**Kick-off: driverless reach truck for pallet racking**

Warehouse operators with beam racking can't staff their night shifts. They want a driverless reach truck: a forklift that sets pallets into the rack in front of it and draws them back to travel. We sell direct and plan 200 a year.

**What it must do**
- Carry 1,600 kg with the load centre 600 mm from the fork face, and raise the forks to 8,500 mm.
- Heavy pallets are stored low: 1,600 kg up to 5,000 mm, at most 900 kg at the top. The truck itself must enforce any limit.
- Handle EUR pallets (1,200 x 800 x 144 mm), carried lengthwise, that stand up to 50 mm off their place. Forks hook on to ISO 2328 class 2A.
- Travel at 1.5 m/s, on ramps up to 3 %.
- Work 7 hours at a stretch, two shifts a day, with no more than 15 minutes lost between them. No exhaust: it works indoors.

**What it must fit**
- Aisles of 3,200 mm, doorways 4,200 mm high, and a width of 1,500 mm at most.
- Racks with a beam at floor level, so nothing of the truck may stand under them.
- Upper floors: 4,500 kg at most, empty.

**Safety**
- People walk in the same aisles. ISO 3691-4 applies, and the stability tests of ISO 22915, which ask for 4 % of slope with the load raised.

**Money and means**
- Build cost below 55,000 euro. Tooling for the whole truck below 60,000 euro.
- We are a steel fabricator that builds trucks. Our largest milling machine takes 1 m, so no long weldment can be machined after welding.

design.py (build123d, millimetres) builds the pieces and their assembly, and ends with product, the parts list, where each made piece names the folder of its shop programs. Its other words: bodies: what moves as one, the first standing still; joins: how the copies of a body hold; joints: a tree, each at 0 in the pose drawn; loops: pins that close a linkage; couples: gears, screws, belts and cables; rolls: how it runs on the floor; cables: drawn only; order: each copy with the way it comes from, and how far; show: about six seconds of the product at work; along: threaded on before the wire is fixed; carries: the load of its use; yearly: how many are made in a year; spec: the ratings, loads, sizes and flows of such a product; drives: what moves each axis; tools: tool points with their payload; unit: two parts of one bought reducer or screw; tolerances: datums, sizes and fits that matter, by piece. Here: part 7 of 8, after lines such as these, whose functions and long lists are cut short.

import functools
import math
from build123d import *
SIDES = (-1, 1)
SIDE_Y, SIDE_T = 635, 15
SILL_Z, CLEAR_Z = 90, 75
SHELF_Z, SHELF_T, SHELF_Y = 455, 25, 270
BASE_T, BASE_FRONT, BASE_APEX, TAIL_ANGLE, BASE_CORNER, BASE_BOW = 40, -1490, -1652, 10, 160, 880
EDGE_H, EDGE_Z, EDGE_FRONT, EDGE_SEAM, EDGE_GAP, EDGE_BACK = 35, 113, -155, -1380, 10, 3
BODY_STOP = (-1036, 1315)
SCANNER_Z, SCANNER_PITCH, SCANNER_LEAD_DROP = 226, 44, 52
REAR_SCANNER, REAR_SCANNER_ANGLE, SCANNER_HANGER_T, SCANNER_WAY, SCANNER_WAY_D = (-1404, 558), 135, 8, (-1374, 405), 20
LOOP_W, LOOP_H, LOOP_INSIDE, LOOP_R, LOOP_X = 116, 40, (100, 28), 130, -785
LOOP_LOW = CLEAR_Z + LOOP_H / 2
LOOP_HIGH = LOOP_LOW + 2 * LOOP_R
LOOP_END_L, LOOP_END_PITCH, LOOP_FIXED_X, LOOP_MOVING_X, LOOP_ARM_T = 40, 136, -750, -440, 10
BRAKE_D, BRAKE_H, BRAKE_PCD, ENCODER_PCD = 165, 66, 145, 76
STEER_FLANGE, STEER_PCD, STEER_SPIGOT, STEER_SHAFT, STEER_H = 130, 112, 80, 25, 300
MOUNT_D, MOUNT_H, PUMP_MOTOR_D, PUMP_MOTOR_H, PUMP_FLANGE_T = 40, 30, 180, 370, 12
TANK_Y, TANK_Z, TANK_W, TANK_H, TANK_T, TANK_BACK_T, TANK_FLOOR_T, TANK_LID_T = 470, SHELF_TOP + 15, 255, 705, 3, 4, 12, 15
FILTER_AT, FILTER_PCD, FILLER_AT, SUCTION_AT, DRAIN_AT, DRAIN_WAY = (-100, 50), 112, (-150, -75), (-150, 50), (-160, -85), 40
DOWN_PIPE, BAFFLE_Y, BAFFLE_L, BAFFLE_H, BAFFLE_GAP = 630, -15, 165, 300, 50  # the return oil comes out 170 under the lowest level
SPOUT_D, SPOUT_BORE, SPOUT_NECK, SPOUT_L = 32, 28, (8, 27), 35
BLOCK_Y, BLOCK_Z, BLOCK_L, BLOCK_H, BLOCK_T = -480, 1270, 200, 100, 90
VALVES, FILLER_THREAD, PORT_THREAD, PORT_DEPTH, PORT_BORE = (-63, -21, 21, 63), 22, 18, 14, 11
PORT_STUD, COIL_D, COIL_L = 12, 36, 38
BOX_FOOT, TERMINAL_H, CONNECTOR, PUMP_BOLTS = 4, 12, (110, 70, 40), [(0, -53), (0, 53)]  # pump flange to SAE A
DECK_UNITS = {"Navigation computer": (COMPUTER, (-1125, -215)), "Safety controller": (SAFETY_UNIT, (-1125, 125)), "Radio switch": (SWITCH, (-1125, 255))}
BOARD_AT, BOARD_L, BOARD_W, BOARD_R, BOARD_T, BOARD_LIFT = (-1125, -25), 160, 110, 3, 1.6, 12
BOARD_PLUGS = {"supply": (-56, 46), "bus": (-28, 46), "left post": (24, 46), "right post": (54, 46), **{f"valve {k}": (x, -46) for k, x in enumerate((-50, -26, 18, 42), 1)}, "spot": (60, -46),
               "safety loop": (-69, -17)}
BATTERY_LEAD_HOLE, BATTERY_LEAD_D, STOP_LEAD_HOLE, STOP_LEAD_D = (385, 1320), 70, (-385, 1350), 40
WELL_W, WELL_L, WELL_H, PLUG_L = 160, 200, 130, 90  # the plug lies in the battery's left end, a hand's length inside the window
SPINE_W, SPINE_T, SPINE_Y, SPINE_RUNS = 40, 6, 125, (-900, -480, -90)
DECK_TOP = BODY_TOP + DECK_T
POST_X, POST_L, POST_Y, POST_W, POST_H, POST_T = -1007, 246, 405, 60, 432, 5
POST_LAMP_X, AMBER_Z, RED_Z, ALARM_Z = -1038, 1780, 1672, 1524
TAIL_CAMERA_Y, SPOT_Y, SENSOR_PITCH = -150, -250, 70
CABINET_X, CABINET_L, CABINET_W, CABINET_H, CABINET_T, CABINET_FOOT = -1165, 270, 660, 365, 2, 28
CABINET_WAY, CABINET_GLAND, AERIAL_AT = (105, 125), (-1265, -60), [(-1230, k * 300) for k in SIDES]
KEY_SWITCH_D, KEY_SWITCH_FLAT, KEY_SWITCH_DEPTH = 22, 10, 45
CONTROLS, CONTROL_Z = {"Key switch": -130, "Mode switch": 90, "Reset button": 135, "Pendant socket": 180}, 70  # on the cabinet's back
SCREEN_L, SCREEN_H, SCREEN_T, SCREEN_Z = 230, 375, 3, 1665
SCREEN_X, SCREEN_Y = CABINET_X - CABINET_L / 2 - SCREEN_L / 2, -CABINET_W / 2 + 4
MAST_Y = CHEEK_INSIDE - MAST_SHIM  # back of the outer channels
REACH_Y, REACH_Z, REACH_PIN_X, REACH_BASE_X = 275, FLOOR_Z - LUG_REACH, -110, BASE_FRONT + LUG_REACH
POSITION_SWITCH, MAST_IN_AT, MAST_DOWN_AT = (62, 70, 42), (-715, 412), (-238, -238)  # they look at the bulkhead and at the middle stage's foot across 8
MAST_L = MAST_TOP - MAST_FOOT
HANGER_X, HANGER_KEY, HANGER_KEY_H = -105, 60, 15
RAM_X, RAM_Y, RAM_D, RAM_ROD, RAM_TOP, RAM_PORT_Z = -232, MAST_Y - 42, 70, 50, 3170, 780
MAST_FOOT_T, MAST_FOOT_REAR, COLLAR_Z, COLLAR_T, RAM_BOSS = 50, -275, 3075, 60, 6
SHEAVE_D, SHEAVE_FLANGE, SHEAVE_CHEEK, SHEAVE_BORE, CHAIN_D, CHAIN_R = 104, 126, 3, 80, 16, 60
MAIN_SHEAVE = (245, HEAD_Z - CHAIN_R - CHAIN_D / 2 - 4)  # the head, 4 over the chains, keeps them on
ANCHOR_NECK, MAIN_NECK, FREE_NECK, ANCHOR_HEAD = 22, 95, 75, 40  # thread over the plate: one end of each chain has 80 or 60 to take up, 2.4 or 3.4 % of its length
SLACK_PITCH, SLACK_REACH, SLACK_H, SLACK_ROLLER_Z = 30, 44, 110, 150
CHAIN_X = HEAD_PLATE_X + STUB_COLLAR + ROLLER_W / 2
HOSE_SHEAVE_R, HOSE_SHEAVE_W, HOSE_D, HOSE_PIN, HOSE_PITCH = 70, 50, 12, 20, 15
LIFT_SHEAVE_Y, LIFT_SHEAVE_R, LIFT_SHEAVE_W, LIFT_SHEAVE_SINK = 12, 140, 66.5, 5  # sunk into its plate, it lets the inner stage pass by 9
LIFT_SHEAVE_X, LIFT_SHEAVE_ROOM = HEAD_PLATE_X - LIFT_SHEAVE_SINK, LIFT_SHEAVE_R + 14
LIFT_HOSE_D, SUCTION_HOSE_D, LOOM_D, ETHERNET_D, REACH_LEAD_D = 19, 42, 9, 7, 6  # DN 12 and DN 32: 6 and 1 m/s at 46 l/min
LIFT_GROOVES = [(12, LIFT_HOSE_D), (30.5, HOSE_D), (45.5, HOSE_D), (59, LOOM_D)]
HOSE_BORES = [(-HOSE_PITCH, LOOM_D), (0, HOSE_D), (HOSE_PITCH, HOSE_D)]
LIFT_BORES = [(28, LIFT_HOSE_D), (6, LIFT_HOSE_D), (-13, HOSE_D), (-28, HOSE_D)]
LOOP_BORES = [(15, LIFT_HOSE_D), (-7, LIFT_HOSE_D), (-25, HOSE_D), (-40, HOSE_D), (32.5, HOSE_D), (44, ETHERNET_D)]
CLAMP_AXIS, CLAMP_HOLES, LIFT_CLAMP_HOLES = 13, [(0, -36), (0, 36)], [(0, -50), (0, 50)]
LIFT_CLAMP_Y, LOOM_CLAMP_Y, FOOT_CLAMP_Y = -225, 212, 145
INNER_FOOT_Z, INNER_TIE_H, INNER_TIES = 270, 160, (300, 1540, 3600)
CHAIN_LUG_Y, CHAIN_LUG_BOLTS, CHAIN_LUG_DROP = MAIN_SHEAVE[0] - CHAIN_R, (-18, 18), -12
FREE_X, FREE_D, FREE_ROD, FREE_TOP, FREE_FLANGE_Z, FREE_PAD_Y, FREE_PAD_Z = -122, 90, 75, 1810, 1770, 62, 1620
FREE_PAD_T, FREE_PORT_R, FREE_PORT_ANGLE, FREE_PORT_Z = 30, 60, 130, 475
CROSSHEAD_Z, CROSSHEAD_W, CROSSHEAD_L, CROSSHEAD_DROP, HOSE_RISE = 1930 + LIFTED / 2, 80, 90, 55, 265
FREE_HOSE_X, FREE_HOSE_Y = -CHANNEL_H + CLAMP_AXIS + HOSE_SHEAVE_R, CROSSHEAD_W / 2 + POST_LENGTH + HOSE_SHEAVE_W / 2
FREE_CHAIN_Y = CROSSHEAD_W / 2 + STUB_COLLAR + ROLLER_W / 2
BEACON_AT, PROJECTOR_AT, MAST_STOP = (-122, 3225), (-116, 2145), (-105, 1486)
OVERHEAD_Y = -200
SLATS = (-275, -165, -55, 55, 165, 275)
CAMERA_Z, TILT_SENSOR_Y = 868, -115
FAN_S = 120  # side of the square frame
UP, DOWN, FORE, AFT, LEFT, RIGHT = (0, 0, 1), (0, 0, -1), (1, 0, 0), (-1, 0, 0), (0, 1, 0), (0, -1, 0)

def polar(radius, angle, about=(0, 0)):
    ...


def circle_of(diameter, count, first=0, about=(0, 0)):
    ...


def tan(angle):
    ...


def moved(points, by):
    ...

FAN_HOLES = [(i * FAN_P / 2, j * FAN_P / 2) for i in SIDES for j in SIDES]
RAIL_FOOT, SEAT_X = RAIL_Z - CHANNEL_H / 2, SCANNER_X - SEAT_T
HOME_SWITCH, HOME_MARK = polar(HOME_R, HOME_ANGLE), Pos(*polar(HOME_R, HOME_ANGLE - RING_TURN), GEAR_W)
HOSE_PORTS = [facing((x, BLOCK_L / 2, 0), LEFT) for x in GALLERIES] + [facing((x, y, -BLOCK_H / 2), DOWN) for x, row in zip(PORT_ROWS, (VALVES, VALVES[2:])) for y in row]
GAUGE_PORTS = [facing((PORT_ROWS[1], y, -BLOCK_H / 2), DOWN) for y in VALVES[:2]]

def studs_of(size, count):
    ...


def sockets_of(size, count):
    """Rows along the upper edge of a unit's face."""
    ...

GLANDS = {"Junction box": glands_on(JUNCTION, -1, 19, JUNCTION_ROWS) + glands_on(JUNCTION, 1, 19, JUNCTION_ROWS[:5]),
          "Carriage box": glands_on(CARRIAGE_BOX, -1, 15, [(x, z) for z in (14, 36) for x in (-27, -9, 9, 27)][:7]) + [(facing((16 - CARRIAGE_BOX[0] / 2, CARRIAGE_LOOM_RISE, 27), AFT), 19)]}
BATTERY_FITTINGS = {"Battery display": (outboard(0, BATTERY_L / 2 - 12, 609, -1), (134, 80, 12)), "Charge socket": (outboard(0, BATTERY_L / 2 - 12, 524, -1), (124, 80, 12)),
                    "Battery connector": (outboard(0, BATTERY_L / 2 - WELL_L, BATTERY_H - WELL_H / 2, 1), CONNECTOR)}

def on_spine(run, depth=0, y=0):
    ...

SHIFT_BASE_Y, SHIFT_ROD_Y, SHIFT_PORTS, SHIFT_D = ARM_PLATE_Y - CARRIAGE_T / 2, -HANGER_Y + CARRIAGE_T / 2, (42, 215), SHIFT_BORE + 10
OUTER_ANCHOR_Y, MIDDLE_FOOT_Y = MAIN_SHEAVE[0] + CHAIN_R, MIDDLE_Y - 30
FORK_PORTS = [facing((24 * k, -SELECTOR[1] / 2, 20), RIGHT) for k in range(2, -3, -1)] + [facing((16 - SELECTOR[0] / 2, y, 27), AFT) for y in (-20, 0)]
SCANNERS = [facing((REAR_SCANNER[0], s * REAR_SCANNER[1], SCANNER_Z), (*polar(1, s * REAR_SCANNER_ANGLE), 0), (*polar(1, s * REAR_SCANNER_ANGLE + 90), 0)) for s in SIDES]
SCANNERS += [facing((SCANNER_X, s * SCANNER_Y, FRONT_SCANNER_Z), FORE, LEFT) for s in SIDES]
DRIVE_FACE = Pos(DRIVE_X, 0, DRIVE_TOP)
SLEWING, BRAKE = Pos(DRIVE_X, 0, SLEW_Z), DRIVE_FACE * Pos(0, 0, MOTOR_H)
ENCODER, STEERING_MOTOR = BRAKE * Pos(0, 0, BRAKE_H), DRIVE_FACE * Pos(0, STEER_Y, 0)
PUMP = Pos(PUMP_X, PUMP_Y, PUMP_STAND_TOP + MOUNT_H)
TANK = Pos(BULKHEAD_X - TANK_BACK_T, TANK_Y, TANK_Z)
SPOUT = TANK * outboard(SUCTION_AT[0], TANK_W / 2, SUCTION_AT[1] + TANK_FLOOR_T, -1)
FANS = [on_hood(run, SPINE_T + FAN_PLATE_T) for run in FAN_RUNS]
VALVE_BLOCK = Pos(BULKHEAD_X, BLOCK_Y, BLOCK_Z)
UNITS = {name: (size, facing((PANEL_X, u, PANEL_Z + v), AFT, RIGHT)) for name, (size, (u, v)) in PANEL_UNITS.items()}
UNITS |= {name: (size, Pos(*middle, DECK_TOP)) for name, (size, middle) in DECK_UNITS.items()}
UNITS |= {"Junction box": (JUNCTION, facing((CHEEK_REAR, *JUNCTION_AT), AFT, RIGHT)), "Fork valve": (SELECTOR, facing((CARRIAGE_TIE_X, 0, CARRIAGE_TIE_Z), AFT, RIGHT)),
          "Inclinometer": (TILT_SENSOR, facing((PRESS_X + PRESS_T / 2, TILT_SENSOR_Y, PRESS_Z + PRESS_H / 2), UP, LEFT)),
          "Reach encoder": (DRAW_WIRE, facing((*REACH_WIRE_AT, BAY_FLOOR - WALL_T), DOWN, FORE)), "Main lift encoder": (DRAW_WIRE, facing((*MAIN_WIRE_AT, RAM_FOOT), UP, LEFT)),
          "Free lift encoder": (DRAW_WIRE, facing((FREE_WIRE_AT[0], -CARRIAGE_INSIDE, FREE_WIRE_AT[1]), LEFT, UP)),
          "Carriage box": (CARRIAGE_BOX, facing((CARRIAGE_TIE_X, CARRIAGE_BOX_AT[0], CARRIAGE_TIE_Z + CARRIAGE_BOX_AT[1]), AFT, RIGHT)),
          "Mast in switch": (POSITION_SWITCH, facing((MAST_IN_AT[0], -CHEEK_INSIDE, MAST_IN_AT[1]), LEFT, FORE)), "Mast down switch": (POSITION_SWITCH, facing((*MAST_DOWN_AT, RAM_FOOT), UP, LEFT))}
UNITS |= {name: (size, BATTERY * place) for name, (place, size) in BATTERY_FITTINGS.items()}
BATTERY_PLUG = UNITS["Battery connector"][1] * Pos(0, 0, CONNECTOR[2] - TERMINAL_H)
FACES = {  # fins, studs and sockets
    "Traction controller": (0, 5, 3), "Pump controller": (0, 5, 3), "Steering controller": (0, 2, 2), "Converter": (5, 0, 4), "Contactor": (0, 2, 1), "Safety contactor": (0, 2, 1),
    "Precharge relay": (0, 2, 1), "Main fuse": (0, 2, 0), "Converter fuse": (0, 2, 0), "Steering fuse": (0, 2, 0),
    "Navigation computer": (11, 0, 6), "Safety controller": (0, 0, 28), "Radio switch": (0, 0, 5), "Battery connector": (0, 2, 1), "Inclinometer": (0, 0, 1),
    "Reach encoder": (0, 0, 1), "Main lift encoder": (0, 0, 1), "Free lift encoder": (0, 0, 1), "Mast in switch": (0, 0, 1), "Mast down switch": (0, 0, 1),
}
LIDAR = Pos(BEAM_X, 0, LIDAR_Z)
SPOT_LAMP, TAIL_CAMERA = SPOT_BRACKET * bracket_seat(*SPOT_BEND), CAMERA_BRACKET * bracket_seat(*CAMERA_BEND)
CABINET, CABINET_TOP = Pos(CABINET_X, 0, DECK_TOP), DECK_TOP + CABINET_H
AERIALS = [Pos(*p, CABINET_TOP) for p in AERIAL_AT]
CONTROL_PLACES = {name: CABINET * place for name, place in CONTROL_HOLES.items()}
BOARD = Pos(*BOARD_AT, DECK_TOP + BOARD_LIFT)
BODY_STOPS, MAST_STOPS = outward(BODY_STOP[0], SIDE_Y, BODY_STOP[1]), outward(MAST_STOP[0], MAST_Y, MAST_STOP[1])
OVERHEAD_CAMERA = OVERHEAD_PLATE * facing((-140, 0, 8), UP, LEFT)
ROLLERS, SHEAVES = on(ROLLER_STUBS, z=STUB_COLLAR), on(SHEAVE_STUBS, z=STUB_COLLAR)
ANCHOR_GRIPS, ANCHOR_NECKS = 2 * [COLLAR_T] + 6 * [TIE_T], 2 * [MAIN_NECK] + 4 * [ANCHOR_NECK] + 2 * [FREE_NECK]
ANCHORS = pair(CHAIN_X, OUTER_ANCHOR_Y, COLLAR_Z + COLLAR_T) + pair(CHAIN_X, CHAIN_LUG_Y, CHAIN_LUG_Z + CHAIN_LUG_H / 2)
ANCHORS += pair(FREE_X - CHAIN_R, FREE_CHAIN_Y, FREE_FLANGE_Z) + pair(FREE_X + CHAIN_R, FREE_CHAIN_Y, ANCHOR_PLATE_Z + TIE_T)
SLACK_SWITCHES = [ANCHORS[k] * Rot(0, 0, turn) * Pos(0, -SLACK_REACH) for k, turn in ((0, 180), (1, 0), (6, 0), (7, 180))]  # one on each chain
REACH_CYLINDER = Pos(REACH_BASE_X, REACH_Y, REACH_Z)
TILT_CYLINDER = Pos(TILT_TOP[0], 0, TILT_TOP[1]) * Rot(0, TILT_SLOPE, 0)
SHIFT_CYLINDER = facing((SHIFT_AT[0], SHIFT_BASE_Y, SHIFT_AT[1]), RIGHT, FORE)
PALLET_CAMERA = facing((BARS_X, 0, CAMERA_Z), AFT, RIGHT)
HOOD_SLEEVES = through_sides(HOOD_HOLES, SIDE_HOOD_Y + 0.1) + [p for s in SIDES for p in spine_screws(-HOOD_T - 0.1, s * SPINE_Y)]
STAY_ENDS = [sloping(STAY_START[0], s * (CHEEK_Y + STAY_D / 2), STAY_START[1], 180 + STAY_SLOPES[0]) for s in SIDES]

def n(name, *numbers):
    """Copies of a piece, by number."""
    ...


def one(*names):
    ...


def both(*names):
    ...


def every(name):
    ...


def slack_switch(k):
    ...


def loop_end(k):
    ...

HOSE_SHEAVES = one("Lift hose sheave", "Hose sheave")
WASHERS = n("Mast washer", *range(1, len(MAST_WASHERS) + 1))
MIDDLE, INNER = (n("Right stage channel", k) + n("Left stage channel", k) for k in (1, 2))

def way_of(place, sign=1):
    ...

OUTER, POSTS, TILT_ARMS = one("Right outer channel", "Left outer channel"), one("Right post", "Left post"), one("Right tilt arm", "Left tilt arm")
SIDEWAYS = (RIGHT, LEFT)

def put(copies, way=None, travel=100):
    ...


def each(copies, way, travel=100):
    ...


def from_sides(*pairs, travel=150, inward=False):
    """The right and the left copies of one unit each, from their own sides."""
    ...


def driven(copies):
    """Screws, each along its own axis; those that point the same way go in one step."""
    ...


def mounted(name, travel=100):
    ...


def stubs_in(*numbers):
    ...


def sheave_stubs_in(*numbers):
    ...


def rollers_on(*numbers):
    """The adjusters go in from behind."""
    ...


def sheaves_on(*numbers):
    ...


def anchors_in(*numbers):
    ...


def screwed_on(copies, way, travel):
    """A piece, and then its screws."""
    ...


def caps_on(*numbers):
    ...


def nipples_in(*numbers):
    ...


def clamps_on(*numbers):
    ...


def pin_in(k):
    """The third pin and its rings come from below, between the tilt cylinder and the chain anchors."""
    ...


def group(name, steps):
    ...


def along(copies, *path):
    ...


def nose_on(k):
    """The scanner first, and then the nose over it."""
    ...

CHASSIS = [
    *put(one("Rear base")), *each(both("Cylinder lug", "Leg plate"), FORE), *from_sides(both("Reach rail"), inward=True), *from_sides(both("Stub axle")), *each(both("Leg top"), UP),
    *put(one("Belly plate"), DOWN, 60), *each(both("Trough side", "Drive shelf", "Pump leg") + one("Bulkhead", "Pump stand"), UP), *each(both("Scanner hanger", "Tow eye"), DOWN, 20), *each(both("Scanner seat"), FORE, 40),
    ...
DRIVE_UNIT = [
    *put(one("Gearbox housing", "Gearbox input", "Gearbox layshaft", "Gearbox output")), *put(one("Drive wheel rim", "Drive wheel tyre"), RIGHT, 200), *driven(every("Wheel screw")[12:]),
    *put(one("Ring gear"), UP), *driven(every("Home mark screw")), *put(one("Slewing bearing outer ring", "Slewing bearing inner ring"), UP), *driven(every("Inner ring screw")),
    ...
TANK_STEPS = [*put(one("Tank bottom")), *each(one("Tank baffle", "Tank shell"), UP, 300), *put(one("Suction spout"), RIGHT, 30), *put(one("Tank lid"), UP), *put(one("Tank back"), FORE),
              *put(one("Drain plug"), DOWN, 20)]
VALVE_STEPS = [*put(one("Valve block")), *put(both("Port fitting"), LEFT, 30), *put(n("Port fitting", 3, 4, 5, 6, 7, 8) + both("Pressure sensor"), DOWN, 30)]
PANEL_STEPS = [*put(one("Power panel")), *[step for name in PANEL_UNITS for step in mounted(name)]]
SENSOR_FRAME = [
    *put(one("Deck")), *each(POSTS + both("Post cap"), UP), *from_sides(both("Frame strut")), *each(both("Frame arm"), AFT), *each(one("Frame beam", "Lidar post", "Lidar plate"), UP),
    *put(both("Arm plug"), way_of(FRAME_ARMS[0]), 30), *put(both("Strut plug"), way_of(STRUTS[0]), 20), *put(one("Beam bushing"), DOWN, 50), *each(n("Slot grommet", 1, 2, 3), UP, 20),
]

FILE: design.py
CABINET_STEPS = [*put(one("Cabinet")), *put(n("Weld nut", 1, 2, 3), AFT, 20), *put(n("Weld nut", 4, 5, 6), FORE, 20), *from_sides(both("Cabinet end")), *put(both("Aerial"), UP, 30),
                 *put(both("Aerial nut"), DOWN, 30), *put(one("Grommet"), UP, 20), *each(n("Grommet", 2, 3), LEFT, 20), *put(one(*CONTROLS), AFT, 60), *put(n("Key switch nut", 1, 2, 3, 4), FORE, 50)]
HOOD_FRAME = [*put(one("Fan plate")), *each(both("Hood spine"), AFT, 50), *[step for k in (1, 2) for step in put(n("Bay fan frame", k) + n("Bay fan rotor", k), way_of(FANS[0]), 50)],
              *[step for k, (x, _) in enumerate(2 * FAN_HOLES, 1) for step in put(n("Fan nut", k), SIDEWAYS[x > 0], 30)], *driven(every("Fan screw"))]
REACH_CARRIAGE = [
    *put(one("Carriage floor")), *each(n("Cylinder lug", 3, 4), DOWN), *put(one("Carriage wall"), UP), *put(one("Energy chain arm"), AFT), *from_sides(both("Carriage cheek")), *stubs_in(1, 2, 3, 4), *from_sides(both("Carriage stay")),
    *put(both("Stay plug"), way_of(STAY_ENDS[0]), 20), *from_sides(both("Stay guard")), *driven(every("Stay screw")), *rollers_on(1, 2, 3, 4), *mounted("Junction box"), *mounted("Mast in switch"),
    *screwed_on(loop_end(2), UP, 50),
]
MIDDLE_STAGE = [*put(one("Middle head")), *put(one("Sheave plate"), DOWN), *sheave_stubs_in(1, 2), *each(MIDDLE, FORE), *put(one("Middle foot"), AFT), *stubs_in(5, 6, 7, 8)]
INNER_STAGE = [*put(one("Inner foot")), *put(one("Lower tie"), UP), *each(INNER, FORE), *each(one("Ram tie", "Upper tie"), AFT), *stubs_in(9, 10, 11, 12), *rollers_on(9, 10, 11, 12), *clamps_on(3, 4)]
FORK_CARRIAGE = [
    *put(one("Anchor plate")), *put(one("Anchor rib"), UP), *each(n("Cylinder lug", 5, 6), DOWN), *from_sides(both("Fork carriage side")), *put(one("Fork carriage tie"), UP, 250), *stubs_in(13, 14, 15, 16),
    *from_sides(both("Pivot bush"), travel=40), *rollers_on(13, 14, 15, 16), *anchors_in(7, 8), *screwed_on(slack_switch(3), UP, 30), *screwed_on(slack_switch(4), UP, 30), *nipples_in(1, 2),
    *mounted("Fork valve"), *mounted("Carriage box"), *mounted("Free lift encoder"),
]
FREE_RAM = [*put(one("Crosshead")), *sheave_stubs_in(3, 4), *put(one("Sheave post"), LEFT, 30), *put(one("Chain keeper"), LEFT, 140), *put(one("Free ram barrel", "Free ram rod"), DOWN, 50), *sheaves_on(3, 4),
            *put(HOSE_SHEAVES[1:], LEFT, 60), *put(n("Hose sheave screw", 2), LEFT, 80), *anchors_in(5, 6)]
MAST = [
    *put(one("Mast foot")), *each(OUTER, FORE), *each(both("Ram collar"), AFT), *from_sides(both("Mast hanger")), *from_sides(both("Mid tie plate")), *from_sides(both("Top tie plate")),
    *each(both("Tie tube"), LEFT, 950), *from_sides(n("Tie cap", 1, 3), n("Tie cap", 2, 4)), *put(one("Overhead bracket"), UP),
    *[step for k in (1, 2) for step in put(n("Main ram barrel", k) + n("Main ram rod", k), UP, MAST_L + 50)], *from_sides(both("Hose burst valve"), travel=30, inward=True),
    *mounted("Main lift encoder"), *mounted("Mast down switch"), *anchors_in(1, 2), *screwed_on(slack_switch(1), UP, 30), *screwed_on(slack_switch(2), UP, 30),
    *group("middle stage", [*MIDDLE_STAGE, *rollers_on(5, 6, 7, 8), *sheaves_on(1, 2), *put(HOSE_SHEAVES[:1], FORE, 80), *put(one("Hose sheave screw"), FORE, 100)]),
    *put(["@middle stage"], UP, MAST_L + 50), *driven(every("Rod screw")),
    *group("inner stage", INNER_STAGE), *put(["@inner stage"], UP, MAST_L + 50), *each(both("Chain lug"), AFT), *driven(every("Chain lug screw")), *anchors_in(3, 4),
    *group("fork carriage", FORK_CARRIAGE), *put(["@fork carriage"], UP, MAST_L - 400), *caps_on(1, 2, 3, 4, 5, 6),
    *group("free ram", FREE_RAM), *along(["@free ram"], (0, 0, 1000), (400, 0, 0)), *driven(every("Ram foot screw") + every("Ram pad screw")), *put(one("Wire post"), FORE, 20),
    *from_sides(both("Beacon base"), both("Beacon dome")), *from_sides(both("Line projector")), *from_sides(both("Emergency stop station"), both("Emergency stop station button")),
    *put(n("Obstacle camera", 2), UP), *driven(every("Mast fitting screw")),
]
TILT_FRAME = [*put(one("Pressure bar")), *each(TILT_ARMS + n("Cylinder lug", 7, 8), AFT), *each(both("Slide pad"), FORE, 30), *driven(every("Pad screw")), *mounted("Inclinometer"), *nipples_in(5, 6)]
SHIFT_FRAME = [*put(one("Fork plate")), *each(both("Shift hanger"), AFT), *from_sides(n("Pivot bush", 3, 4), travel=40), *nipples_in(3, 4), *put(one("Pallet camera"), AFT), *driven(every("Camera screw"))]
BACKREST = [*put(one("Backrest hoop")), *each(one("Backrest bar") + n("Backrest slat", *range(1, len(SLATS) + 1)), FORE)]
ORDER = [
    *[step for k in (1, 2, 3, 4) for step in group(f"sheave {k}", put(n("Chain sheave", k)) + put(n("Sheave bearing inner ring", k) + n("Sheave bearing outer ring", k), way_of(SHEAVES[k - 1]), 50))],
    *CHASSIS, *group("drive unit", DRIVE_UNIT), *put(["@drive unit"], UP, 1500), *driven(every("Drive plate screw")),
    *put(n("Pump mount", 1, 2, 3, 4), UP, 40), *group("power pack", put(one("Pump motor")) + put(one("Gear pump"), DOWN) + driven(every("Pump flange screw"))),
    *put(["@power pack"], UP, 900), *driven(every("Pump screw")),
    *group("tank", TANK_STEPS), *put(["@tank"], UP, 1000), *driven(every("Tank screw")), *put(one("Return filter"), UP, DOWN_PIPE + 20), *driven(every("Filter screw")), *put(one("Filler cap"), UP, 30),
    *put(one("Battery lead bushing", "Stop lead bushing"), AFT, 40),
    *group("valves", VALVE_STEPS), *put(["@valves"], AFT, 300), *driven(every("Valve block screw")), *group("panel", PANEL_STEPS), *put(["@panel"], AFT, 300), *driven(every("Panel screw")),
    *group("reach carriage", REACH_CARRIAGE), *put(["@reach carriage"], FORE, 1000), *pin_in(2), *nose_on(1), *nose_on(2),
    *group("mast", MAST), *along(["@mast"], (0, 0, HANGER_KEY_H + 5), (800, 0, 0)), *each(n("Mast shim", 1, 2, 3, 4), FORE, 220), *driven(every("Jack screw")), *put(n("Lock nut", 9, 10), AFT, 40),
    *put(WASHERS[:6], RIGHT, 20), *put(WASHERS[6:], LEFT, 20), *driven(every("Mast screw") + every("Cheek screw")), *from_sides(both("Test coupling"), travel=60),
    *put(one("Tilt cylinder barrel", "Tilt cylinder rod"), FORE, 300), *pin_in(3), *group("tilt frame", TILT_FRAME), *put(["@tilt frame"], FORE, 300), *pin_in(4),
    *along(one("Shift cylinder barrel", "Shift cylinder rod"), (0, -60, 0), (200, 0, 0)), *driven(one("Shift cylinder screw")),
    *group("shift frame", SHIFT_FRAME), *along(["@shift frame"], (0, 0, 125), (300, 0, 0)), *put(one("Fork shaft"), RIGHT, 900), *driven(every("Shaft screw") + n("Shift cylinder screw", 2)),
    *from_sides(both("Fork"), travel=350), *put(both("Fork latch"), UP, 60), *driven(every("Fork stop screw")), *group("backrest", BACKREST), *put(["@backrest"], UP, 400), *driven(every("Backrest screw")),
    *group("hood frame", HOOD_FRAME), *put(["@hood frame"], AFT, 200), *group("sensor frame", SENSOR_FRAME), *put(["@sensor frame"], UP, 200), *driven(every("Deck screw") + every("Spine screw")),
    *[step for name in DECK_UNITS for step in mounted(name)], *put(n("Board standoff", 1, 2, 3, 4, 5, 6), UP, 20), *put(one("Valve driver board"), UP), *driven(every("Board screw")),
    *group("cabinet", CABINET_STEPS), *put(["@cabinet"], UP, 500), *put(one("Cabinet door"), UP, 450), *driven(every("Cabinet screw") + every("Door screw")),
    *put(one("Screen bracket"), RIGHT, 150), *driven(every("Screen screw")[:3]),
    *put(one("Touch screen"), LEFT), *driven(every("Screen screw")[3:]),
    *put(one("Navigation lidar", "Navigation lidar window"), UP), *driven(every("Lidar screw")), *each(one("Lamp bracket", "Camera bracket"), AFT, 50), *driven(every("Bracket screw")),
    *put(one("Obstacle camera"), way_of(TAIL_CAMERA), 50), *put(one("Spot lamp"), way_of(SPOT_LAMP), 50), *from_sides(both("Lamp visor")), *driven(every("Visor screw")),
    *from_sides(both("Amber lamp")), *from_sides(both("Red lamp")), *from_sides(both("Voice alarm")), *from_sides(both("Emergency stop collar"), both("Emergency stop button")), *driven(every("Frame fitting screw")),
    *group("battery", put(one("Battery")) + [step for name in BATTERY_FITTINGS for step in mounted(name)]), *put(["@battery"], RIGHT, 1350),
    *from_sides(both("Battery gate")), *driven(every("Gate screw")), *put(one("Battery plug"), LEFT, 200),
    *put(one("Rear hood"), AFT, 400), *from_sides(one("Right hood", "Left hood"), travel=300),
    *[step for k, place in enumerate(HOOD_SLEEVES, 1) for step in put(n("Hood sleeve", k), way_of(place), 10)], *driven(every("Hood screw")),
    *put(one("Rear edge rail"), AFT, 400), *from_sides(both("Side edge rail")), *driven(every("Edge screw")), *put(one("Rear safety edge"), AFT, 400), *from_sides(both("Side safety edge")),
    *put(one("Pallet"), FORE, 1250), *put(one("Cartons"), UP),
]


# ---------------------------------------------------------------- chains, hoses and cables

CHAIN, HOSE, RED, BLUE, PHASE, LEAD, WIRE = "blackened steel", "black rubber", "red rubber", "blue rubber", "orange rubber", "dark grey rubber", "stainless steel"
REACHING, MIDDLE_STAGE_BODY, INNER_STAGE_BODY, CARRIAGE = "reach carriage", "middle stage", "inner stage", "fork carriage"


def cable(d, finish, *way):
    """A way is a row of corners, each on the body named last before it (at first, the chassis). A fourth number is a corner's radius; the others get 3.3 d."""
    body, corners, through = "chassis", [], []
    for item in way:
        if isinstance(item, str):
            body = item
        else:
            corners.append((body, Vector(*tuple(item)[:3]), (*item, 3.3 * d)[3]))
    for k, (body, here, radius) in enumerate(corners):
        legs = [b[1] - a[1] for a, b in zip(corners[max(k - 1, 0):k + 1], corners[max(k, 1):k + 2])]
        coming, going = legs[0].normalized(), legs[-1].normalized()
        leg = radius * tan(coming.get_angle(going) / 2)
        for point, heading in ((here - coming * leg, coming), (here + going * leg, going)):
            if not through or (point - Vector(through[-1][1])).length > 1:
                through.append([body, tuple(round(v, 1) for v in point), tuple(round(v, 4) for v in heading)])
    return {"d": d, "finish": finish, "through": through}


def spot(place, x=0, y=0, z=0):
    return (place * Pos(x, y, z)).position


def stud(name, k):
    size, place = UNITS[name]
    return spot(place, *studs_of(size, FACES[name][1])[k], size[2])


def socket(name, k=0):
    size, place = UNITS[name]
    return spot(place, *sockets_of(size, FACES[name][2])[k], size[2])


def gland(name, k):
    return spot(UNITS[name][1] * GLANDS[name][k][0], z=TERMINAL_H)


def fork_port(k):
    return spot(UNITS["Fork valve"][1] * FORK_PORTS[k], z=TERMINAL_H)


def plug(name):
    return spot(BOARD, *BOARD_PLUGS[name], BOARD_T + 9)


def to(point, x=None, y=None, z=None):
    """The point with some of its coordinates changed."""
    return tuple(old if new is None else new for old, new in zip(point, (x, y, z)))


def out(point, **to_there):
    """A terminal, and the corner at which the lead turns off."""
    return [point, to(point, **to_there)]


def into(point, **from_there):
    return out(point, **from_there)[::-1]


def over_sheave(first, second, z, radius):
    """Up one side of a sheave and down the other; both sides are given as (x, y)."""
    return [(*first, z + radius, radius), (*second, z + radius, radius)]


def anchor_eye(k):
    return spot(ANCHORS[k], z=ANCHOR_NECKS[k] + ANCHOR_HEAD)


def port(k):
    return spot(VALVE_BLOCK * HOSE_PORTS[k], z=24)


def from_block(k, level, lane, window):
    """From a work port over the pump motor, down a lane (its y) and through the drive plate at (x, y)."""
    x = port(k).X
    return [*out(port(k), z=level), (x, lane, level), (x, lane, 800), (*window, 560)]


CLAMP_Z, FOOT_Z_CLAMP = SHELF_Z - CLAMP_AXIS, INNER_TIES[0] + INNER_TIE_H + CLAMP_AXIS
RISING_Y, FALLING_Y = (LIFT_SHEAVE_Y + way * LIFT_SHEAVE_R for way in SIDES)


def through_loop(k, y):
    """Line k of six: from its clamp under the bulkhead down to the belly plate, round into the energy chain's fixed end, and through the chain."""
    lane, d = LOOP_BORES[k]
    radius, floor, back = abs(y - lane) / 2, CLEAR_Z + d / 2 + 0.5, LOOP_X - LOOP_R
    turn = LOOP_FIXED_X + LOOP_END_L / 2 + 10 + radius
    return [(-1110, y, CLAMP_Z, 110), (-1110, y, floor, 110), (-900, y, floor, 1), (turn, y, LOOP_LOW, radius - 1), (turn, lane, LOOP_LOW, radius - 1), (LOOP_FIXED_X, lane, LOOP_LOW),
            "energy chain", (back, lane, LOOP_LOW, LOOP_R), (back, lane, LOOP_HIGH, LOOP_R), REACHING, (LOOP_MOVING_X, lane, LOOP_HIGH)]


def over_mast(k):
    """Line k of four goes up to the middle stage's sheave, and comes down on the inner stage."""
    x = LIFT_SHEAVE_X + LIFT_GROOVES[k][0]
    return [MIDDLE_STAGE_BODY, *over_sheave((x, RISING_Y), (x, FALLING_Y), MAIN_SHEAVE[1], LIFT_SHEAVE_R), INNER_STAGE_BODY]


def to_mast(k):
    """Out of the energy chain a hose turns up, and over to its side of the sheave."""
    x, lane = LIFT_SHEAVE_X + LIFT_GROOVES[k][0], LOOP_BORES[k + 1][0]
    return [(x, lane, LOOP_HIGH, 110), (x, lane, 560, 200), (x, RISING_Y, 900, 200), *over_mast(k)]


def to_carriage(k):
    """Line k of the last three: through the clamps on the inner stage, over the crosshead's sheave and down to the fork valve or the carriage box."""
    x, aside, (rear, front) = LIFT_SHEAVE_X + LIFT_GROOVES[k][0], HOSE_BORES[3 - k][0], (FREE_HOSE_X + way * HOSE_SHEAVE_R for way in SIDES)
    foot, y = FOOT_CLAMP_Y + aside, FREE_HOSE_Y + aside
    return [(x, FALLING_Y, 560), (min(x, -232), foot, FOOT_Z_CLAMP), (-134, foot, FOOT_Z_CLAMP), (-134, foot, 700), (rear, y, 1000), (rear, y, FREE_PAD_Z),
            "crosshead", *over_sheave((rear, y), (front, y), CROSSHEAD_Z + HOSE_RISE, HOSE_SHEAVE_R), CARRIAGE,
            *into(fork_port(4 + k) if k < 3 else gland("Carriage box", 7), y=y)]


def down_the_bay(start, level, lane):
    """From a unit on the deck through the left slot, down beside the tank, and through the drive plate."""
    return [*out(start, z=level), (*lane, level), (*lane, 800), (lane[0] - 12, lane[1] - 78, 560)]


def to_panel(start, level, lane, end, layer=-1350):
    """From a unit on the deck through the middle slot to a socket on the power panel."""
    return [*out(start, z=level), (*lane, level), (*lane, 1408), (layer, lane[1], 1408), *into(end, x=layer)]


def across_deck(start, level, end):
    return [*out(start, z=level), *into(end, z=level)]


def up_the_mast(side, start, end, leaves):
    """From one fitting on the outer channel round its rear corner, and at the height leaves back to its web, to the next; both are given as (x, z)."""
    face, back, lane = side * (MAST_Y + 12), side * (MAST_Y - 9), min(end[0] - 26, -176)
    return [(start[0], face, start[1]), (-190, face, start[1]), (-178, back, start[1] + 100), (-178, back, leaves), (lane, face, leaves + 50), (lane, face, end[1]), (end[0], face, end[1])]


def post_hole(side, z):
    return out(Vector(POST_LAMP_X, side * POST_Y, z), y=side * (POST_Y - 28))


def scanner_lead(k):
    side, lane, turn, level = SIDES[k % 2], (-1268, 288 + 8 * k), -1378 + 4 * k, 375 - 8 * k
    down, (x, z) = down_the_bay(socket("Safety controller", 3 + k), 1610 + 8 * k, lane), SCANNER_WAY
    down[-1] = (-1280, 236 + 7 * k, 560)
    across = [(-1200, down[-1][1], level), (-1200, -300, level)] if side < 0 else []
    end, behind = (spot(SCANNERS[k], 0, -SCANNER_LEAD_DROP, depth) for depth in (0, -24))
    to_rear = [(x, side * 340, z), (x, side * 565, z), to(behind, z=260), behind, end]
    to_front = [(turn, side * 330, 300 - 8 * k), (turn, side * 330, RAIL_FOOT - 11), (turn, end.Y, RAIL_FOOT - 11), (-120, end.Y, RAIL_FOOT - 11), *into(end, x=-20)]
    return cable(6, LEAD, *down, to(down[-1], z=level), *across, *(to_rear if k < 2 else to_front))


def from_bay(k, level, lane):
    """The last corners of a lead that comes up through a deck slot at lane, to a socket of the safety controller."""
    return [(*lane, 1408), (*lane, level), *into(socket("Safety controller", k), z=level)]


def control(name, y=0):
    return spot(CONTROL_PLACES[name], 0, y, -KEY_SWITCH_DEPTH)


def from_key(k, lane, end):
    """From a terminal of the key switch down through the middle slot to the power panel."""
    start, layer = control("Key switch", 5 - 10 * k), -1345 + 15 * k
    return [*out(start, x=-1228), (-1262, lane, start.Z), (-1262, lane, 1420), (layer, lane, 1395), *([(layer, lane, 1290)] if k == 0 else []), *into(end, x=layer)]


def plug_lead(k, level, lane):
    """From the top of the battery plug, with slack to pull it, to the bushing in the bulkhead."""
    start = spot(BATTERY_PLUG, 22 * k, CONNECTOR[1] / 2, PLUG_L - 35)
    return [*out(start, z=level), (start.X, lane, level)]


def through_grommet(start, level, k):
    x, y = circle_of(14, 4, 45, CABINET_GLAND)[k]
    return [*out(start, z=level), (x, y, level), (x, y, CABINET_TOP + 30 + 10 * k)]


def below_fork_valve(k, y):
    return [*out(fork_port(k), z=1055), (44, y, 1010)]


def slack_terminal(k):
    return spot(SLACK_SWITCHES[k], 0, -6, SLACK_H)


def up_the_ram(side, x):
    """Tied along a main ram's barrel, and through the notch in its collar."""
    y = side * (RAM_Y - RAM_D / 2 - 4.5)
    return [(x, y, 1200), (x, y, COLLAR_Z + COLLAR_T + 10)]


RAM_OUTLETS = [Vector(RAM_X + x, s * (RAM_Y - RAM_D / 2 - RAM_BOSS - 21), RAM_PORT_Z - 65) for s, x in ((1, -10), (-1, 10), (1, 10))]
HOSE_LANES = [LIFT_CLAMP_Y - y for y, _ in LIFT_BORES]
MINUS, PLUS = 0, 4  # the outer studs of both AC controllers; the three phases lie between them
TRACTION_TERMINALS = [spot(DRIVE_FACE * Rot(0, 0, 45), 118, y, 240) for y in (-28, 0, 28)]
PUMP_TERMINALS = [spot(PUMP, x, 106, 290) for x in (20, 0, -20)]
MAST_FITTINGS = [(MAST_STOP[0] - 35, MAST_STOP[1]), (PROJECTOR_AT[0] - 42, PROJECTOR_AT[1] - 10), (BEACON_AT[0] - 20, BEACON_AT[1] - 6)]

# 51.2 V, 300 Ah battery -> plug, pulled by hand through the left window -> fuse 425 A -> contactor and safety contactor in series, 400 A each -> traction controller (350 A; motor 6.5 kW
#     on three 25 mm2 phases, encoder), pump controller (350 A; motor 11 kW on three 35 mm2 phases, encoder), and through a fuse of 40 A the steering controller (motor 400 W with encoder).
#     Battery leads are 70 mm2. Both poles are insulated from the frame, and the battery stays under 60 V.
# Precharge: its relay bridges both contactors through 10 ohm, 5 A at most, and fills the controllers' 25 mF in 1.2 s. The contactors close only when its monitor sees less than 2 V across them.
# 24 V, 25 A from the converter, which is fed ahead of the contactors through a fuse of 15 A and the key switch. With the key off nothing draws current.
#     Its second output feeds the two bay fans (0.8 A). Its first feeds the safety controller, which fuses and hands on the rail, as load / fuse in A: computer with lidar, screen and
#     obstacle camera 3.3 / 5; radio switch 0.4 / 1; four scanners and reach encoder 0.2 / 1 each; valve driver board 5 / 7.5; mast loom 4.3 / 6; brake 2.1 / 4; each contactor's coil 0.5 / 2;
#     precharge relay 0.1 / 1; the motor controllers' logic and fans, over their CAN lead, 2.2 / 4. That is 21 A with everything on.
# Valve driver board: four valve sections with two coils of 0.8 A each, fed through the safety loop; amber lamps, red lamps, voice alarms and the spot lamp, which stay live in a stop.
# Computer: lidar, screen, obstacle camera. The mast's two cameras reach it over the radio switch, the Ethernet lead in the energy chain and the switch in the junction box.
# Junction box on the reach carriage: stop stations, projectors, beacons, overhead camera, main lift encoder, mast in and mast down switches, both main chains' slack switches, and the loom
#     (24 V, CAN, Ethernet) to the carriage box.
# Carriage box: fork valve (1.2 A), inclinometer, side shift encoder, free lift encoder, both free chains' slack switches, pallet camera, and through it the fork tips' sensors,
#     which look past the load at the rack's beam and into the slot.
# Two-channel inputs of the safety controller, direct or through the boxes' safe nodes: four stop buttons, four scanners, the three safety edges in series, four slack chain switches,
#     the traction, steering, reach and both lift encoders, mast in and mast down switches, mode switch, the pendant's enabling switch, and a pressure sensor on each lift.
#     It reads the home switch, the reset button, the brake's hand release and the contactors' mirror contacts too.
# A stop: it opens both poles of the brake's coil with its own relays, drops each contactor from an output of its own, and opens the board's safety loop. The brake falls in and the valves
#     seat whatever the motor controllers do. It starts again only on the reset button, and not if a mirror contact shows a welded contactor.
# It weighs the load by the pressure, and keeps the lift to the chart: 1,600 kg up to 5,200, 1,300 kg up to 7,500, 1,000 kg up to 8,500. It switches the scanners' fields by speed and steering angle,
#     and allows 1.5 m/s only with the mast in and the forks under 500, else 0.3 m/s. Between the legs the forks are centred before they go down.
#     If an encoder reads in or down and its switch doesn't, as when a wire has snapped, it stops; the free lift's wire is longest when the forks are down, and snapped it reads up.
# In manual mode the fields are muted, and the truck moves at 0.3 m/s while the pendant's enabling switch is held. Without power it is towed by its eyes, with the brake's hand release latched.
# Lift and fork hoses are thermoplastic, SAE 100R18, 210 bar, and bend to 90 (DN 12) and 35 (DN 6); a fixed corner that is drawn tighter is a swept steel elbow.
# Leads of several cores are drawn as one; their plugs, lugs and ties, and the hoses' ferrules and clips, are left off
CABLES = [
    # Leaf chains BL 544, drawn round
    *[cable(CHAIN_D, CHAIN, REACHING, anchor_eye(k), MIDDLE_STAGE_BODY, *over_sheave((CHAIN_X, s * OUTER_ANCHOR_Y), (CHAIN_X, s * CHAIN_LUG_Y), MAIN_SHEAVE[1], CHAIN_R), INNER_STAGE_BODY, anchor_eye(k + 2))
      for k, s in enumerate(SIDES)],
    *[cable(CHAIN_D, CHAIN, INNER_STAGE_BODY, anchor_eye(k + 4), "crosshead", *over_sheave((FREE_X - CHAIN_R, s * FREE_CHAIN_Y), (FREE_X + CHAIN_R, s * FREE_CHAIN_Y), CROSSHEAD_Z, CHAIN_R), CARRIAGE, anchor_eye(k + 6))
      for k, s in enumerate(SIDES)],
    # Suction, pressure and return
    cable(SUCTION_HOSE_D, HOSE, *out(spot(SPOUT, z=SPOUT_L), y=230), (-1552, 90, 615), (-1552, -235, 615), *into(spot(PUMP, -25, 56, -105), y=-335)),
    cable(LIFT_HOSE_D, HOSE, *out(spot(PUMP, 25, 56, -105), y=-322), (-1340, -322, 900), (-1340, -290, 1150), *into(port(1), y=-290)),
    cable(LIFT_HOSE_D, HOSE, *out(port(0), y=-320), (port(0).X, -270, 1243), (port(0).X, 120, 1243), (-1349, 200, 1243), *into(spot(TANK, FILTER_AT[0], FILTER_AT[1] - 62, TANK_H + 32), y=290)),
    # Main lift, free lift, fork functions and reach
    cable(LIFT_HOSE_D, HOSE, *from_block(2, 1103, -338, (-1305, HOSE_LANES[0])), (-1305, HOSE_LANES[0], CLAMP_Z), *through_loop(0, HOSE_LANES[0]), (-242, LOOP_BORES[0][0], LOOP_HIGH), (-242, 150, 325, 200),
          *into(RAM_OUTLETS[0], z=325)),
    cable(16, HOSE, REACHING, *out(RAM_OUTLETS[1], z=325), (-222, -190, 325), (-222, -90, 231), (-222, 90, 231), (-222, 170, 325), *into(RAM_OUTLETS[2], z=325)),

    cable(LIFT_HOSE_D, HOSE, *from_block(3, 1124, -316, (-1305, HOSE_LANES[1])), (-1305, HOSE_LANES[1], CLAMP_Z), *through_loop(1, HOSE_LANES[1]), *to_mast(0),
          (LIFT_SHEAVE_X + LIFT_GROOVES[0][0], FALLING_Y, FREE_PORT_Z), (*polar(FREE_PORT_R, FREE_PORT_ANGLE, (FREE_X, 0)), FREE_PORT_Z)),
    *[cable(HOSE_D, HOSE, *from_block(number, 1141, -298, (x, HOSE_LANES[k + 1])), (x, HOSE_LANES[k + 1], CLAMP_Z), *through_loop(k + 1, HOSE_LANES[k + 1]), *to_mast(k), *to_carriage(k))
      for k, number, x in ((1, 6, -1282), (2, 4, -1305))],
    *[cable(HOSE_D, HOSE, *from_block(number, 1156, -283, (x, -180)), (x, -180, z), (-1190 - 16 * k, -180, z), (-1190 - 16 * k, 360, z), (-1190 - 16 * k, 360, REACH_Z),
            *into(spot(REACH_CYLINDER, along_barrel, 40), y=360))
      for k, (number, x, z, along_barrel) in enumerate(((7, -1282, 412, 700), (5, -1305, 397, 50)))],
    *[cable(8, HOSE, CARRIAGE, *below_fork_valve(2 + k, 88 + 12 * k), (44, 88 + 12 * k, 780), "tilt barrel", *into(spot(TILT_CYLINDER, along_barrel, 57.5), y=88 + 12 * k)) for k, along_barrel in enumerate((50, 114))],
    *[cable(8, HOSE, CARRIAGE, *below_fork_valve(k, end.Y), "tilt frame", *into(end, x=44)) for k, end in zip((4, 1), (spot(SHIFT_CYLINDER, -SHIFT_D / 2 - 8, 0, z) for z in SHIFT_PORTS))],
    # Power
    cable(15, RED, *plug_lead(-1, 1312, 365), (-1300, 365, 1312), (-1390, 350, 1312), *into(stud("Main fuse", 0), x=-1390)),
    cable(15, BLUE, *plug_lead(1, 1320, 404), (-1412, 404, 1320), (-1430, 290, 1230), *into(stud("Traction controller", MINUS), x=-1430)),
    cable(15, RED, *out(stud("Main fuse", 1), x=-1385), *into(stud("Contactor", 0), x=-1385)),
    cable(15, RED, *out(stud("Contactor", 1), x=-1385), (-1385, 30, 1240), *into(stud("Safety contactor", 0), x=-1385)),
    cable(15, RED, *out(stud("Safety contactor", 1), x=-1440), *into(stud("Traction controller", PLUS), x=-1440)),
    cable(15, RED, *out(stud("Traction controller", PLUS), x=-1447), (-1447, -10, 1165), (-1447, -140, 1165), *into(stud("Pump controller", PLUS), x=-1447)),
    cable(15, BLUE, *out(stud("Traction controller", MINUS), x=-1470), *into(stud("Pump controller", MINUS), x=-1470)),
    cable(5, RED, *out(stud("Contactor", 0), x=-1355), (-1355, 100, 1275), (-1345, 45, 1215), *into(stud("Precharge relay", 0), x=-1345)),
    cable(5, RED, *out(stud("Precharge relay", 1), x=-1356), *into(stud("Safety contactor", 1), x=-1356)),
    cable(7, RED, *out(stud("Pump controller", PLUS), x=-1405), (-1405, -230, 1240), (-1372, -120, 1320), *into(stud("Steering fuse", 0), x=-1372)),
    cable(7, RED, *out(stud("Steering fuse", 1), x=-1332), *into(stud("Steering controller", 0), x=-1332)),
    cable(7, BLUE, *out(stud("Pump controller", MINUS), x=-1420), (-1420, -87, 1235), (-1360, -150, 1265), *into(stud("Steering controller", 1), x=-1360)),
    cable(6, RED, *out(stud("Main fuse", 1), x=-1322), *into(stud("Converter fuse", 1), x=-1322)),
    cable(6, RED, *from_key(0, 0, stud("Converter fuse", 0))),
    cable(6, RED, *from_key(1, -9, socket("Converter", 0))),
    cable(6, BLUE, *out(stud("Steering controller", 1), x=-1345), (-1345, -200, 1290), (-1345, -110, 1290), *into(socket("Converter", 3), x=-1340)),
    *[cable(11, PHASE, *out(stud("Traction controller", 1 + k), x=-1413), to(stud("Traction controller", 1 + k), x=-1413, z=980), *into(TRACTION_TERMINALS[2 - k], z=860)) for k in range(3)],
    *[cable(12, PHASE, *out(stud("Pump controller", 3 - k), x=-1416 - 15 * k), (-1416 - 15 * k, -290, 1060), *into(PUMP_TERMINALS[k], z=1060)) for k in range(3)],
    cable(10, PHASE, *out(socket("Steering controller", 1), x=-1400), (-1475, -215, 1180), (-1475, -215, 1000), *into(spot(STEERING_MOTOR, 0, 0, STEER_H), z=920)),
    # The bay fans
    cable(4, LEAD, *out(socket("Converter", 2), x=-1400), (-1490, -75, 1200), *into(spot(FANS[0], -FAN_S / 2, 45, 2), y=-75)),
    cable(4, LEAD, *out(spot(FANS[0], -FAN_S / 2, -45, 2), y=-75), *into(spot(FANS[1], -FAN_S / 2, 45, 2), y=-75)),
    # Signals in the drive bay
    cable(5, LEAD, *out(spot(DRIVE_FACE, *HOME_SWITCH, 25), z=556), (-1450, 125, 560), (-1470, 135, 900), (-1490, 60, 1150), (-1470, 40, 1300), (-1400, 18, 1408), *from_bay(15, 1775, (-1284, 18))),
    cable(6, LEAD, *out(spot(ENCODER, 0, -15, 36), z=1000), (-1488, -35, 1060), (-1488, -35, 1200), (-1455, -35, 1280), (-1385, -35, 1408), *from_bay(16, 1765, (-1284, -35))),
    cable(6, LEAD, *out(spot(STEERING_MOTOR, -16, 0, STEER_H), z=870), (-1490, -195, 960), (-1490, -195, 1150), (-1430, -48, 1290), (-1375, -48, 1408), *from_bay(17, 1775, (-1284, -48))),
    *[cable(5, LEAD, *out(spot(VALVE_BLOCK * place, z=50), z=1145 - 10 * k), (-1267 - 8 * k, -600, 1145 - 10 * k), (-1267 - 8 * k, -600, 1335), (-1267 - 8 * k, -400, 1335),
            *from_bay(18 + k, 1625 + 10 * k, (-1272 - 10 * k, -215))) for k, place in enumerate(GAUGE_PORTS)],
    # The safety edges: a link across each seam, and a lead up the left spine
    *[cable(6, LEAD, *[(EDGE_SEAM + k * EDGE_GAP / 2, s * (SIDE_Y + 22), EDGE_Z) for k in SIDES]) for s in SIDES],
    cable(5, LEAD, *out(Vector(BASE_APEX + 20, 152, EDGE_Z + 15), z=150), (-1600, 152, 160), on_spine(SPINE_RUNS[0], 12, 152), on_spine(-40, 12, 152), (-1400, 205, 1335), *from_bay(20, 1665, (-1284, 205))),
    cable(6, LEAD, *out(socket("Traction controller", 1), x=-1455), (-1455, 143, 1170), (-1455, 143, 1080), *into(spot(ENCODER, 0, 15, 36), z=1020)),
    cable(6, LEAD, *out(socket("Pump controller", 1), x=-1430), (-1430, -330, 1190), *into(spot(PUMP, z=PUMP_MOTOR_H), z=1140)),
    cable(7, LEAD, *out(socket("Traction controller", 2), x=-1405), *into(socket("Pump controller", 0), x=-1405)),
    cable(7, LEAD, *out(socket("Pump controller", 2), x=-1400), (-1400, -190, 1300), *into(socket("Steering controller", 0), x=-1385)),
    cable(7, LEAD, *to_panel(socket("Safety controller", 0), 1600, (-1280, 54), socket("Traction controller", 0), -1400)),
    cable(8, RED, *to_panel(socket("Safety controller", 7), 1605, (-1280, -20), socket("Converter", 1))),
    # The stop circuit: a lead each for the two contactors, the precharge relay and the brake
    cable(5, LEAD, *to_panel(socket("Safety controller", 1), 1785, (-1280, 45), socket("Contactor"), -1362)),
    cable(5, LEAD, *to_panel(socket("Safety controller", 22), 1630, (-1280, 9), socket("Safety contactor"), -1368)),
    cable(5, LEAD, *to_panel(socket("Safety controller", 23), 1755, (-1280, 27), socket("Precharge relay"), -1325)),
    cable(6, LEAD, *out(socket("Safety controller", 24), z=1785), (-1280, 36, 1785), (-1280, 36, 1408), (-1390, 36, 1408), (-1450, 90, 1300), (-1490, 110, 1150), (-1490, 110, 1000),
          (-1420, 125, 950), *into(spot(BRAKE, 0, BRAKE_D / 2, 40), y=125)),
    *[cable(5, LEAD, *out(control(name), x=-1232), (-1232, CONTROLS[name], 1790 + 8 * k), *into(socket("Safety controller", 25 + k), z=1790 + 8 * k)) for k, name in enumerate(list(CONTROLS)[1:])],
    cable(6, LEAD, *plug_lead(0, 1338, BATTERY_LEAD_HOLE[0]), (-1275, BATTERY_LEAD_HOLE[0], 1338), (-1275, 262, 1420), (-1275, 262, 1655), *into(socket("Safety controller", 14), z=1655)),
    *[cable(5, LEAD, *out(spot(BODY_STOPS[k], z=-50), y=s * 555), (BODY_STOP[0], s * 500, 1365), (-1160, y, 1365), (-1200, y, z), (-1284 + 12 * k, y, z), (-1284 + 26 * k, s * 240, 1440), (-1284 + 26 * k, s * 240, 1625), *into(socket("Safety controller", 8 + k), z=1625))
      for k, (s, (y, z)) in enumerate(zip(SIDES, (STOP_LEAD_HOLE, moved([BATTERY_LEAD_HOLE], (8, 24))[0])))],
    *[cable(5, LEAD, *out(plug(f"valve {k + 1}"), z=1725 - 7 * k), (-1262, -300 + 10 * k, 1725 - 7 * k), (-1262, -300 + 10 * k, 1400 + 7 * k), (-1330, -400, 1365 + 7 * k),
            *into(spot(VALVE_BLOCK, -BLOCK_T - COIL_L, y, COIL_D / 2), z=1325)) for k, y in enumerate(VALVES)],
    *[scanner_lead(k) for k in range(4)],
    cable(REACH_LEAD_D, LEAD, *down_the_bay(socket("Safety controller", 10), 1665, (-1283, 305)), (-1295, 227, CLAMP_Z), (-1170, 227, CLAMP_Z), (-1125, 280, 405), *into(socket("Reach encoder"), z=405)),
    # In the cabinet and on the sensor frame
    cable(8, RED, *across_deck(socket("Safety controller", 2), 1632, plug("supply"))),
    cable(8, RED, *across_deck(socket("Safety controller", 21), 1615, plug("safety loop"))),
    cable(6, LEAD, *across_deck(socket("Navigation computer", 0), 1568, plug("bus"))),
    cable(8, LEAD, *across_deck(socket("Safety controller", 12), 1795, socket("Navigation computer", 4))),
    cable(6, LEAD, *across_deck(socket("Safety controller", 13), 1640, socket("Radio switch", 4))),
    cable(6, LEAD, *across_deck(socket("Radio switch", 3), 1705, socket("Navigation computer", 5))),
    *[cable(5, LEAD, *across_deck(socket("Radio switch", k), 1745 + 20 * k, spot(AERIALS[k], z=-14))) for k in (0, 1)],
    cable(7, LEAD, *through_grommet(socket("Navigation computer", 1), 1780, 0)[:3], (*circle_of(14, 4, 45, CABINET_GLAND)[0], 1880), *into(LIDAR.position, z=1880)),
    cable(6, LEAD, *through_grommet(plug("spot"), 1720, 1), (-1390, SPOT_Y, 1930), spot(SPOT_LAMP, 0, -75, 40), spot(SPOT_LAMP, 0, -15, 40)),
    cable(6, LEAD, *through_grommet(socket("Navigation computer", 2), 1670, 2), (-1420, -85, 1905), (-1512, -85, 1905), spot(TAIL_CAMERA, 55, -56, 30),
          spot(TAIL_CAMERA, 0, -56, 30), spot(TAIL_CAMERA, 0, -30, 30)),
    cable(6, LEAD, *through_grommet(socket("Navigation computer", 3), 1675, 3), *into(Vector(SCREEN_X + 75, SCREEN_Y + 26, SCREEN_Z + 160), z=1870)),
    *[cable(7, LEAD, *out(plug(name), z=1600), (-1045, s * 60, 1600), (-1045, s * 230, 1600), (CABINET_X + CABINET_WAY[0], s * 285, DECK_TOP + CABINET_WAY[1]), (CABINET_X + CABINET_WAY[0], s * 345, DECK_TOP + CABINET_WAY[1]),
            *post_hole(s, ALARM_Z - 3)[::-1])
      for s, name in zip(SIDES, ("right post", "left post"))],
    *[cable(5, LEAD, *post_hole(s, low + 3), *post_hole(s, high - 3)[::-1]) for s in SIDES for low, high in ((ALARM_Z, RED_Z), (RED_Z, AMBER_Z))],
    # To the junction box, and from it on the reach carriage and the mast
    cable(HOSE_D, LEAD, *down_the_bay(socket("Safety controller", 11), 1680, (-1283, 290)), (-1295, LOOM_CLAMP_Y, CLAMP_Z), *through_loop(4, LOOM_CLAMP_Y), (-372, LOOP_BORES[4][0], LOOP_HIGH),
          (-372, LOOP_BORES[4][0], 490), *into(gland("Junction box", 4), z=490)),
    cable(ETHERNET_D, LEAD, *out(socket("Radio switch", 2), z=1770), (-1284, 276, 1770), (-1284, 276, 1420), (-1302, 292, 1370), (-1302, 292, 800), (-1308, 197, 560), (-1308, 197, CLAMP_Z), *through_loop(5, 197),
          (-372, LOOP_BORES[5][0], LOOP_HIGH), (-372, LOOP_BORES[5][0], 512), *into(gland("Junction box", 3), z=512)),
    cable(LOOM_D, LEAD, REACHING, *out(gland("Junction box", 1), z=405), (-335, RISING_Y, 405), (LIFT_SHEAVE_X + LIFT_GROOVES[3][0], RISING_Y, 405), *over_mast(3), *to_carriage(3)),
    cable(6, LEAD, REACHING, *out(gland("Junction box", 0), z=435), (-311, 215, 435), *into(socket("Main lift encoder"), z=385)),
    cable(5, LEAD, REACHING, *out(gland("Junction box", 2), z=385), (-311, MAST_DOWN_AT[1], 385), *into(socket("Mast down switch"), z=385)),
    cable(5, LEAD, REACHING, *out(gland("Junction box", 5), z=socket("Mast in switch").Z), (-420, -358, socket("Mast in switch").Z), *into(socket("Mast in switch"), y=-358)),
    *[cable(7, LEAD, REACHING, *out(gland("Junction box", k), z=1060), (-305, s * (MAST_Y + 12), 1060), (-178, s * (MAST_Y + 12), 1060),
            *into(Vector(MAST_FITTINGS[0][0], s * (MAST_Y + 12), MAST_STOP[1] - 15), x=-178)) for s, k in zip(SIDES, (8, 6))],
    *[cable(7, LEAD, REACHING, *up_the_mast(s, (start[0], start[1] + 15), end, leaves)) for s in SIDES for start, end, leaves in zip(MAST_FITTINGS, MAST_FITTINGS[1:], (2000, COLLAR_Z - 100))],
    *[cable(5, LEAD, REACHING, *out(gland("Junction box", number), z=1100), *across, *up_the_ram(s, RAM_X + 7), (-215, s * 330, 3200), (-215, s * 320, 3290), *into(slack_terminal(k), z=3290))
      for k, (s, number, across) in enumerate(zip(SIDES, (7, 9), ([], [(-305, 300, 1100)])))],
    cable(6, LEAD, REACHING, *out(gland("Junction box", 10), z=1130), *up_the_ram(-1, RAM_X - 7), (RAM_X - 7, -335, 3200), (-330, -335, 3220), (-429, -300, 3380), (-429, OVERHEAD_Y, 3600),
          *into(spot(OVERHEAD_CAMERA, 0, -30, 30), x=-429)),
    # From the carriage box
    cable(5, LEAD, CARRIAGE, *out(gland("Carriage box", 0), z=1058), *into(fork_port(0), z=1058)),
    cable(6, LEAD, CARRIAGE, *out(gland("Carriage box", 1), z=1045), (56, -100, 1045), (56, 0, 985), (50, 0, 830), "forks", *into(spot(PALLET_CAMERA, 0, -55, BOX_FOOT), x=100)),
    cable(5, LEAD, CARRIAGE, *out(gland("Carriage box", 2), z=1030), (44, -57, 980), "tilt frame", *into(spot(SHIFT_CYLINDER, -SHIFT_D / 2, 0, 229), x=44)),
    cable(5, LEAD, CARRIAGE, *out(gland("Carriage box", 3), z=1020), (44, TILT_SENSOR_Y, 970), (44, TILT_SENSOR_Y, 770), "tilt frame", (80, TILT_SENSOR_Y, 728), *into(socket("Inclinometer"), z=728)),
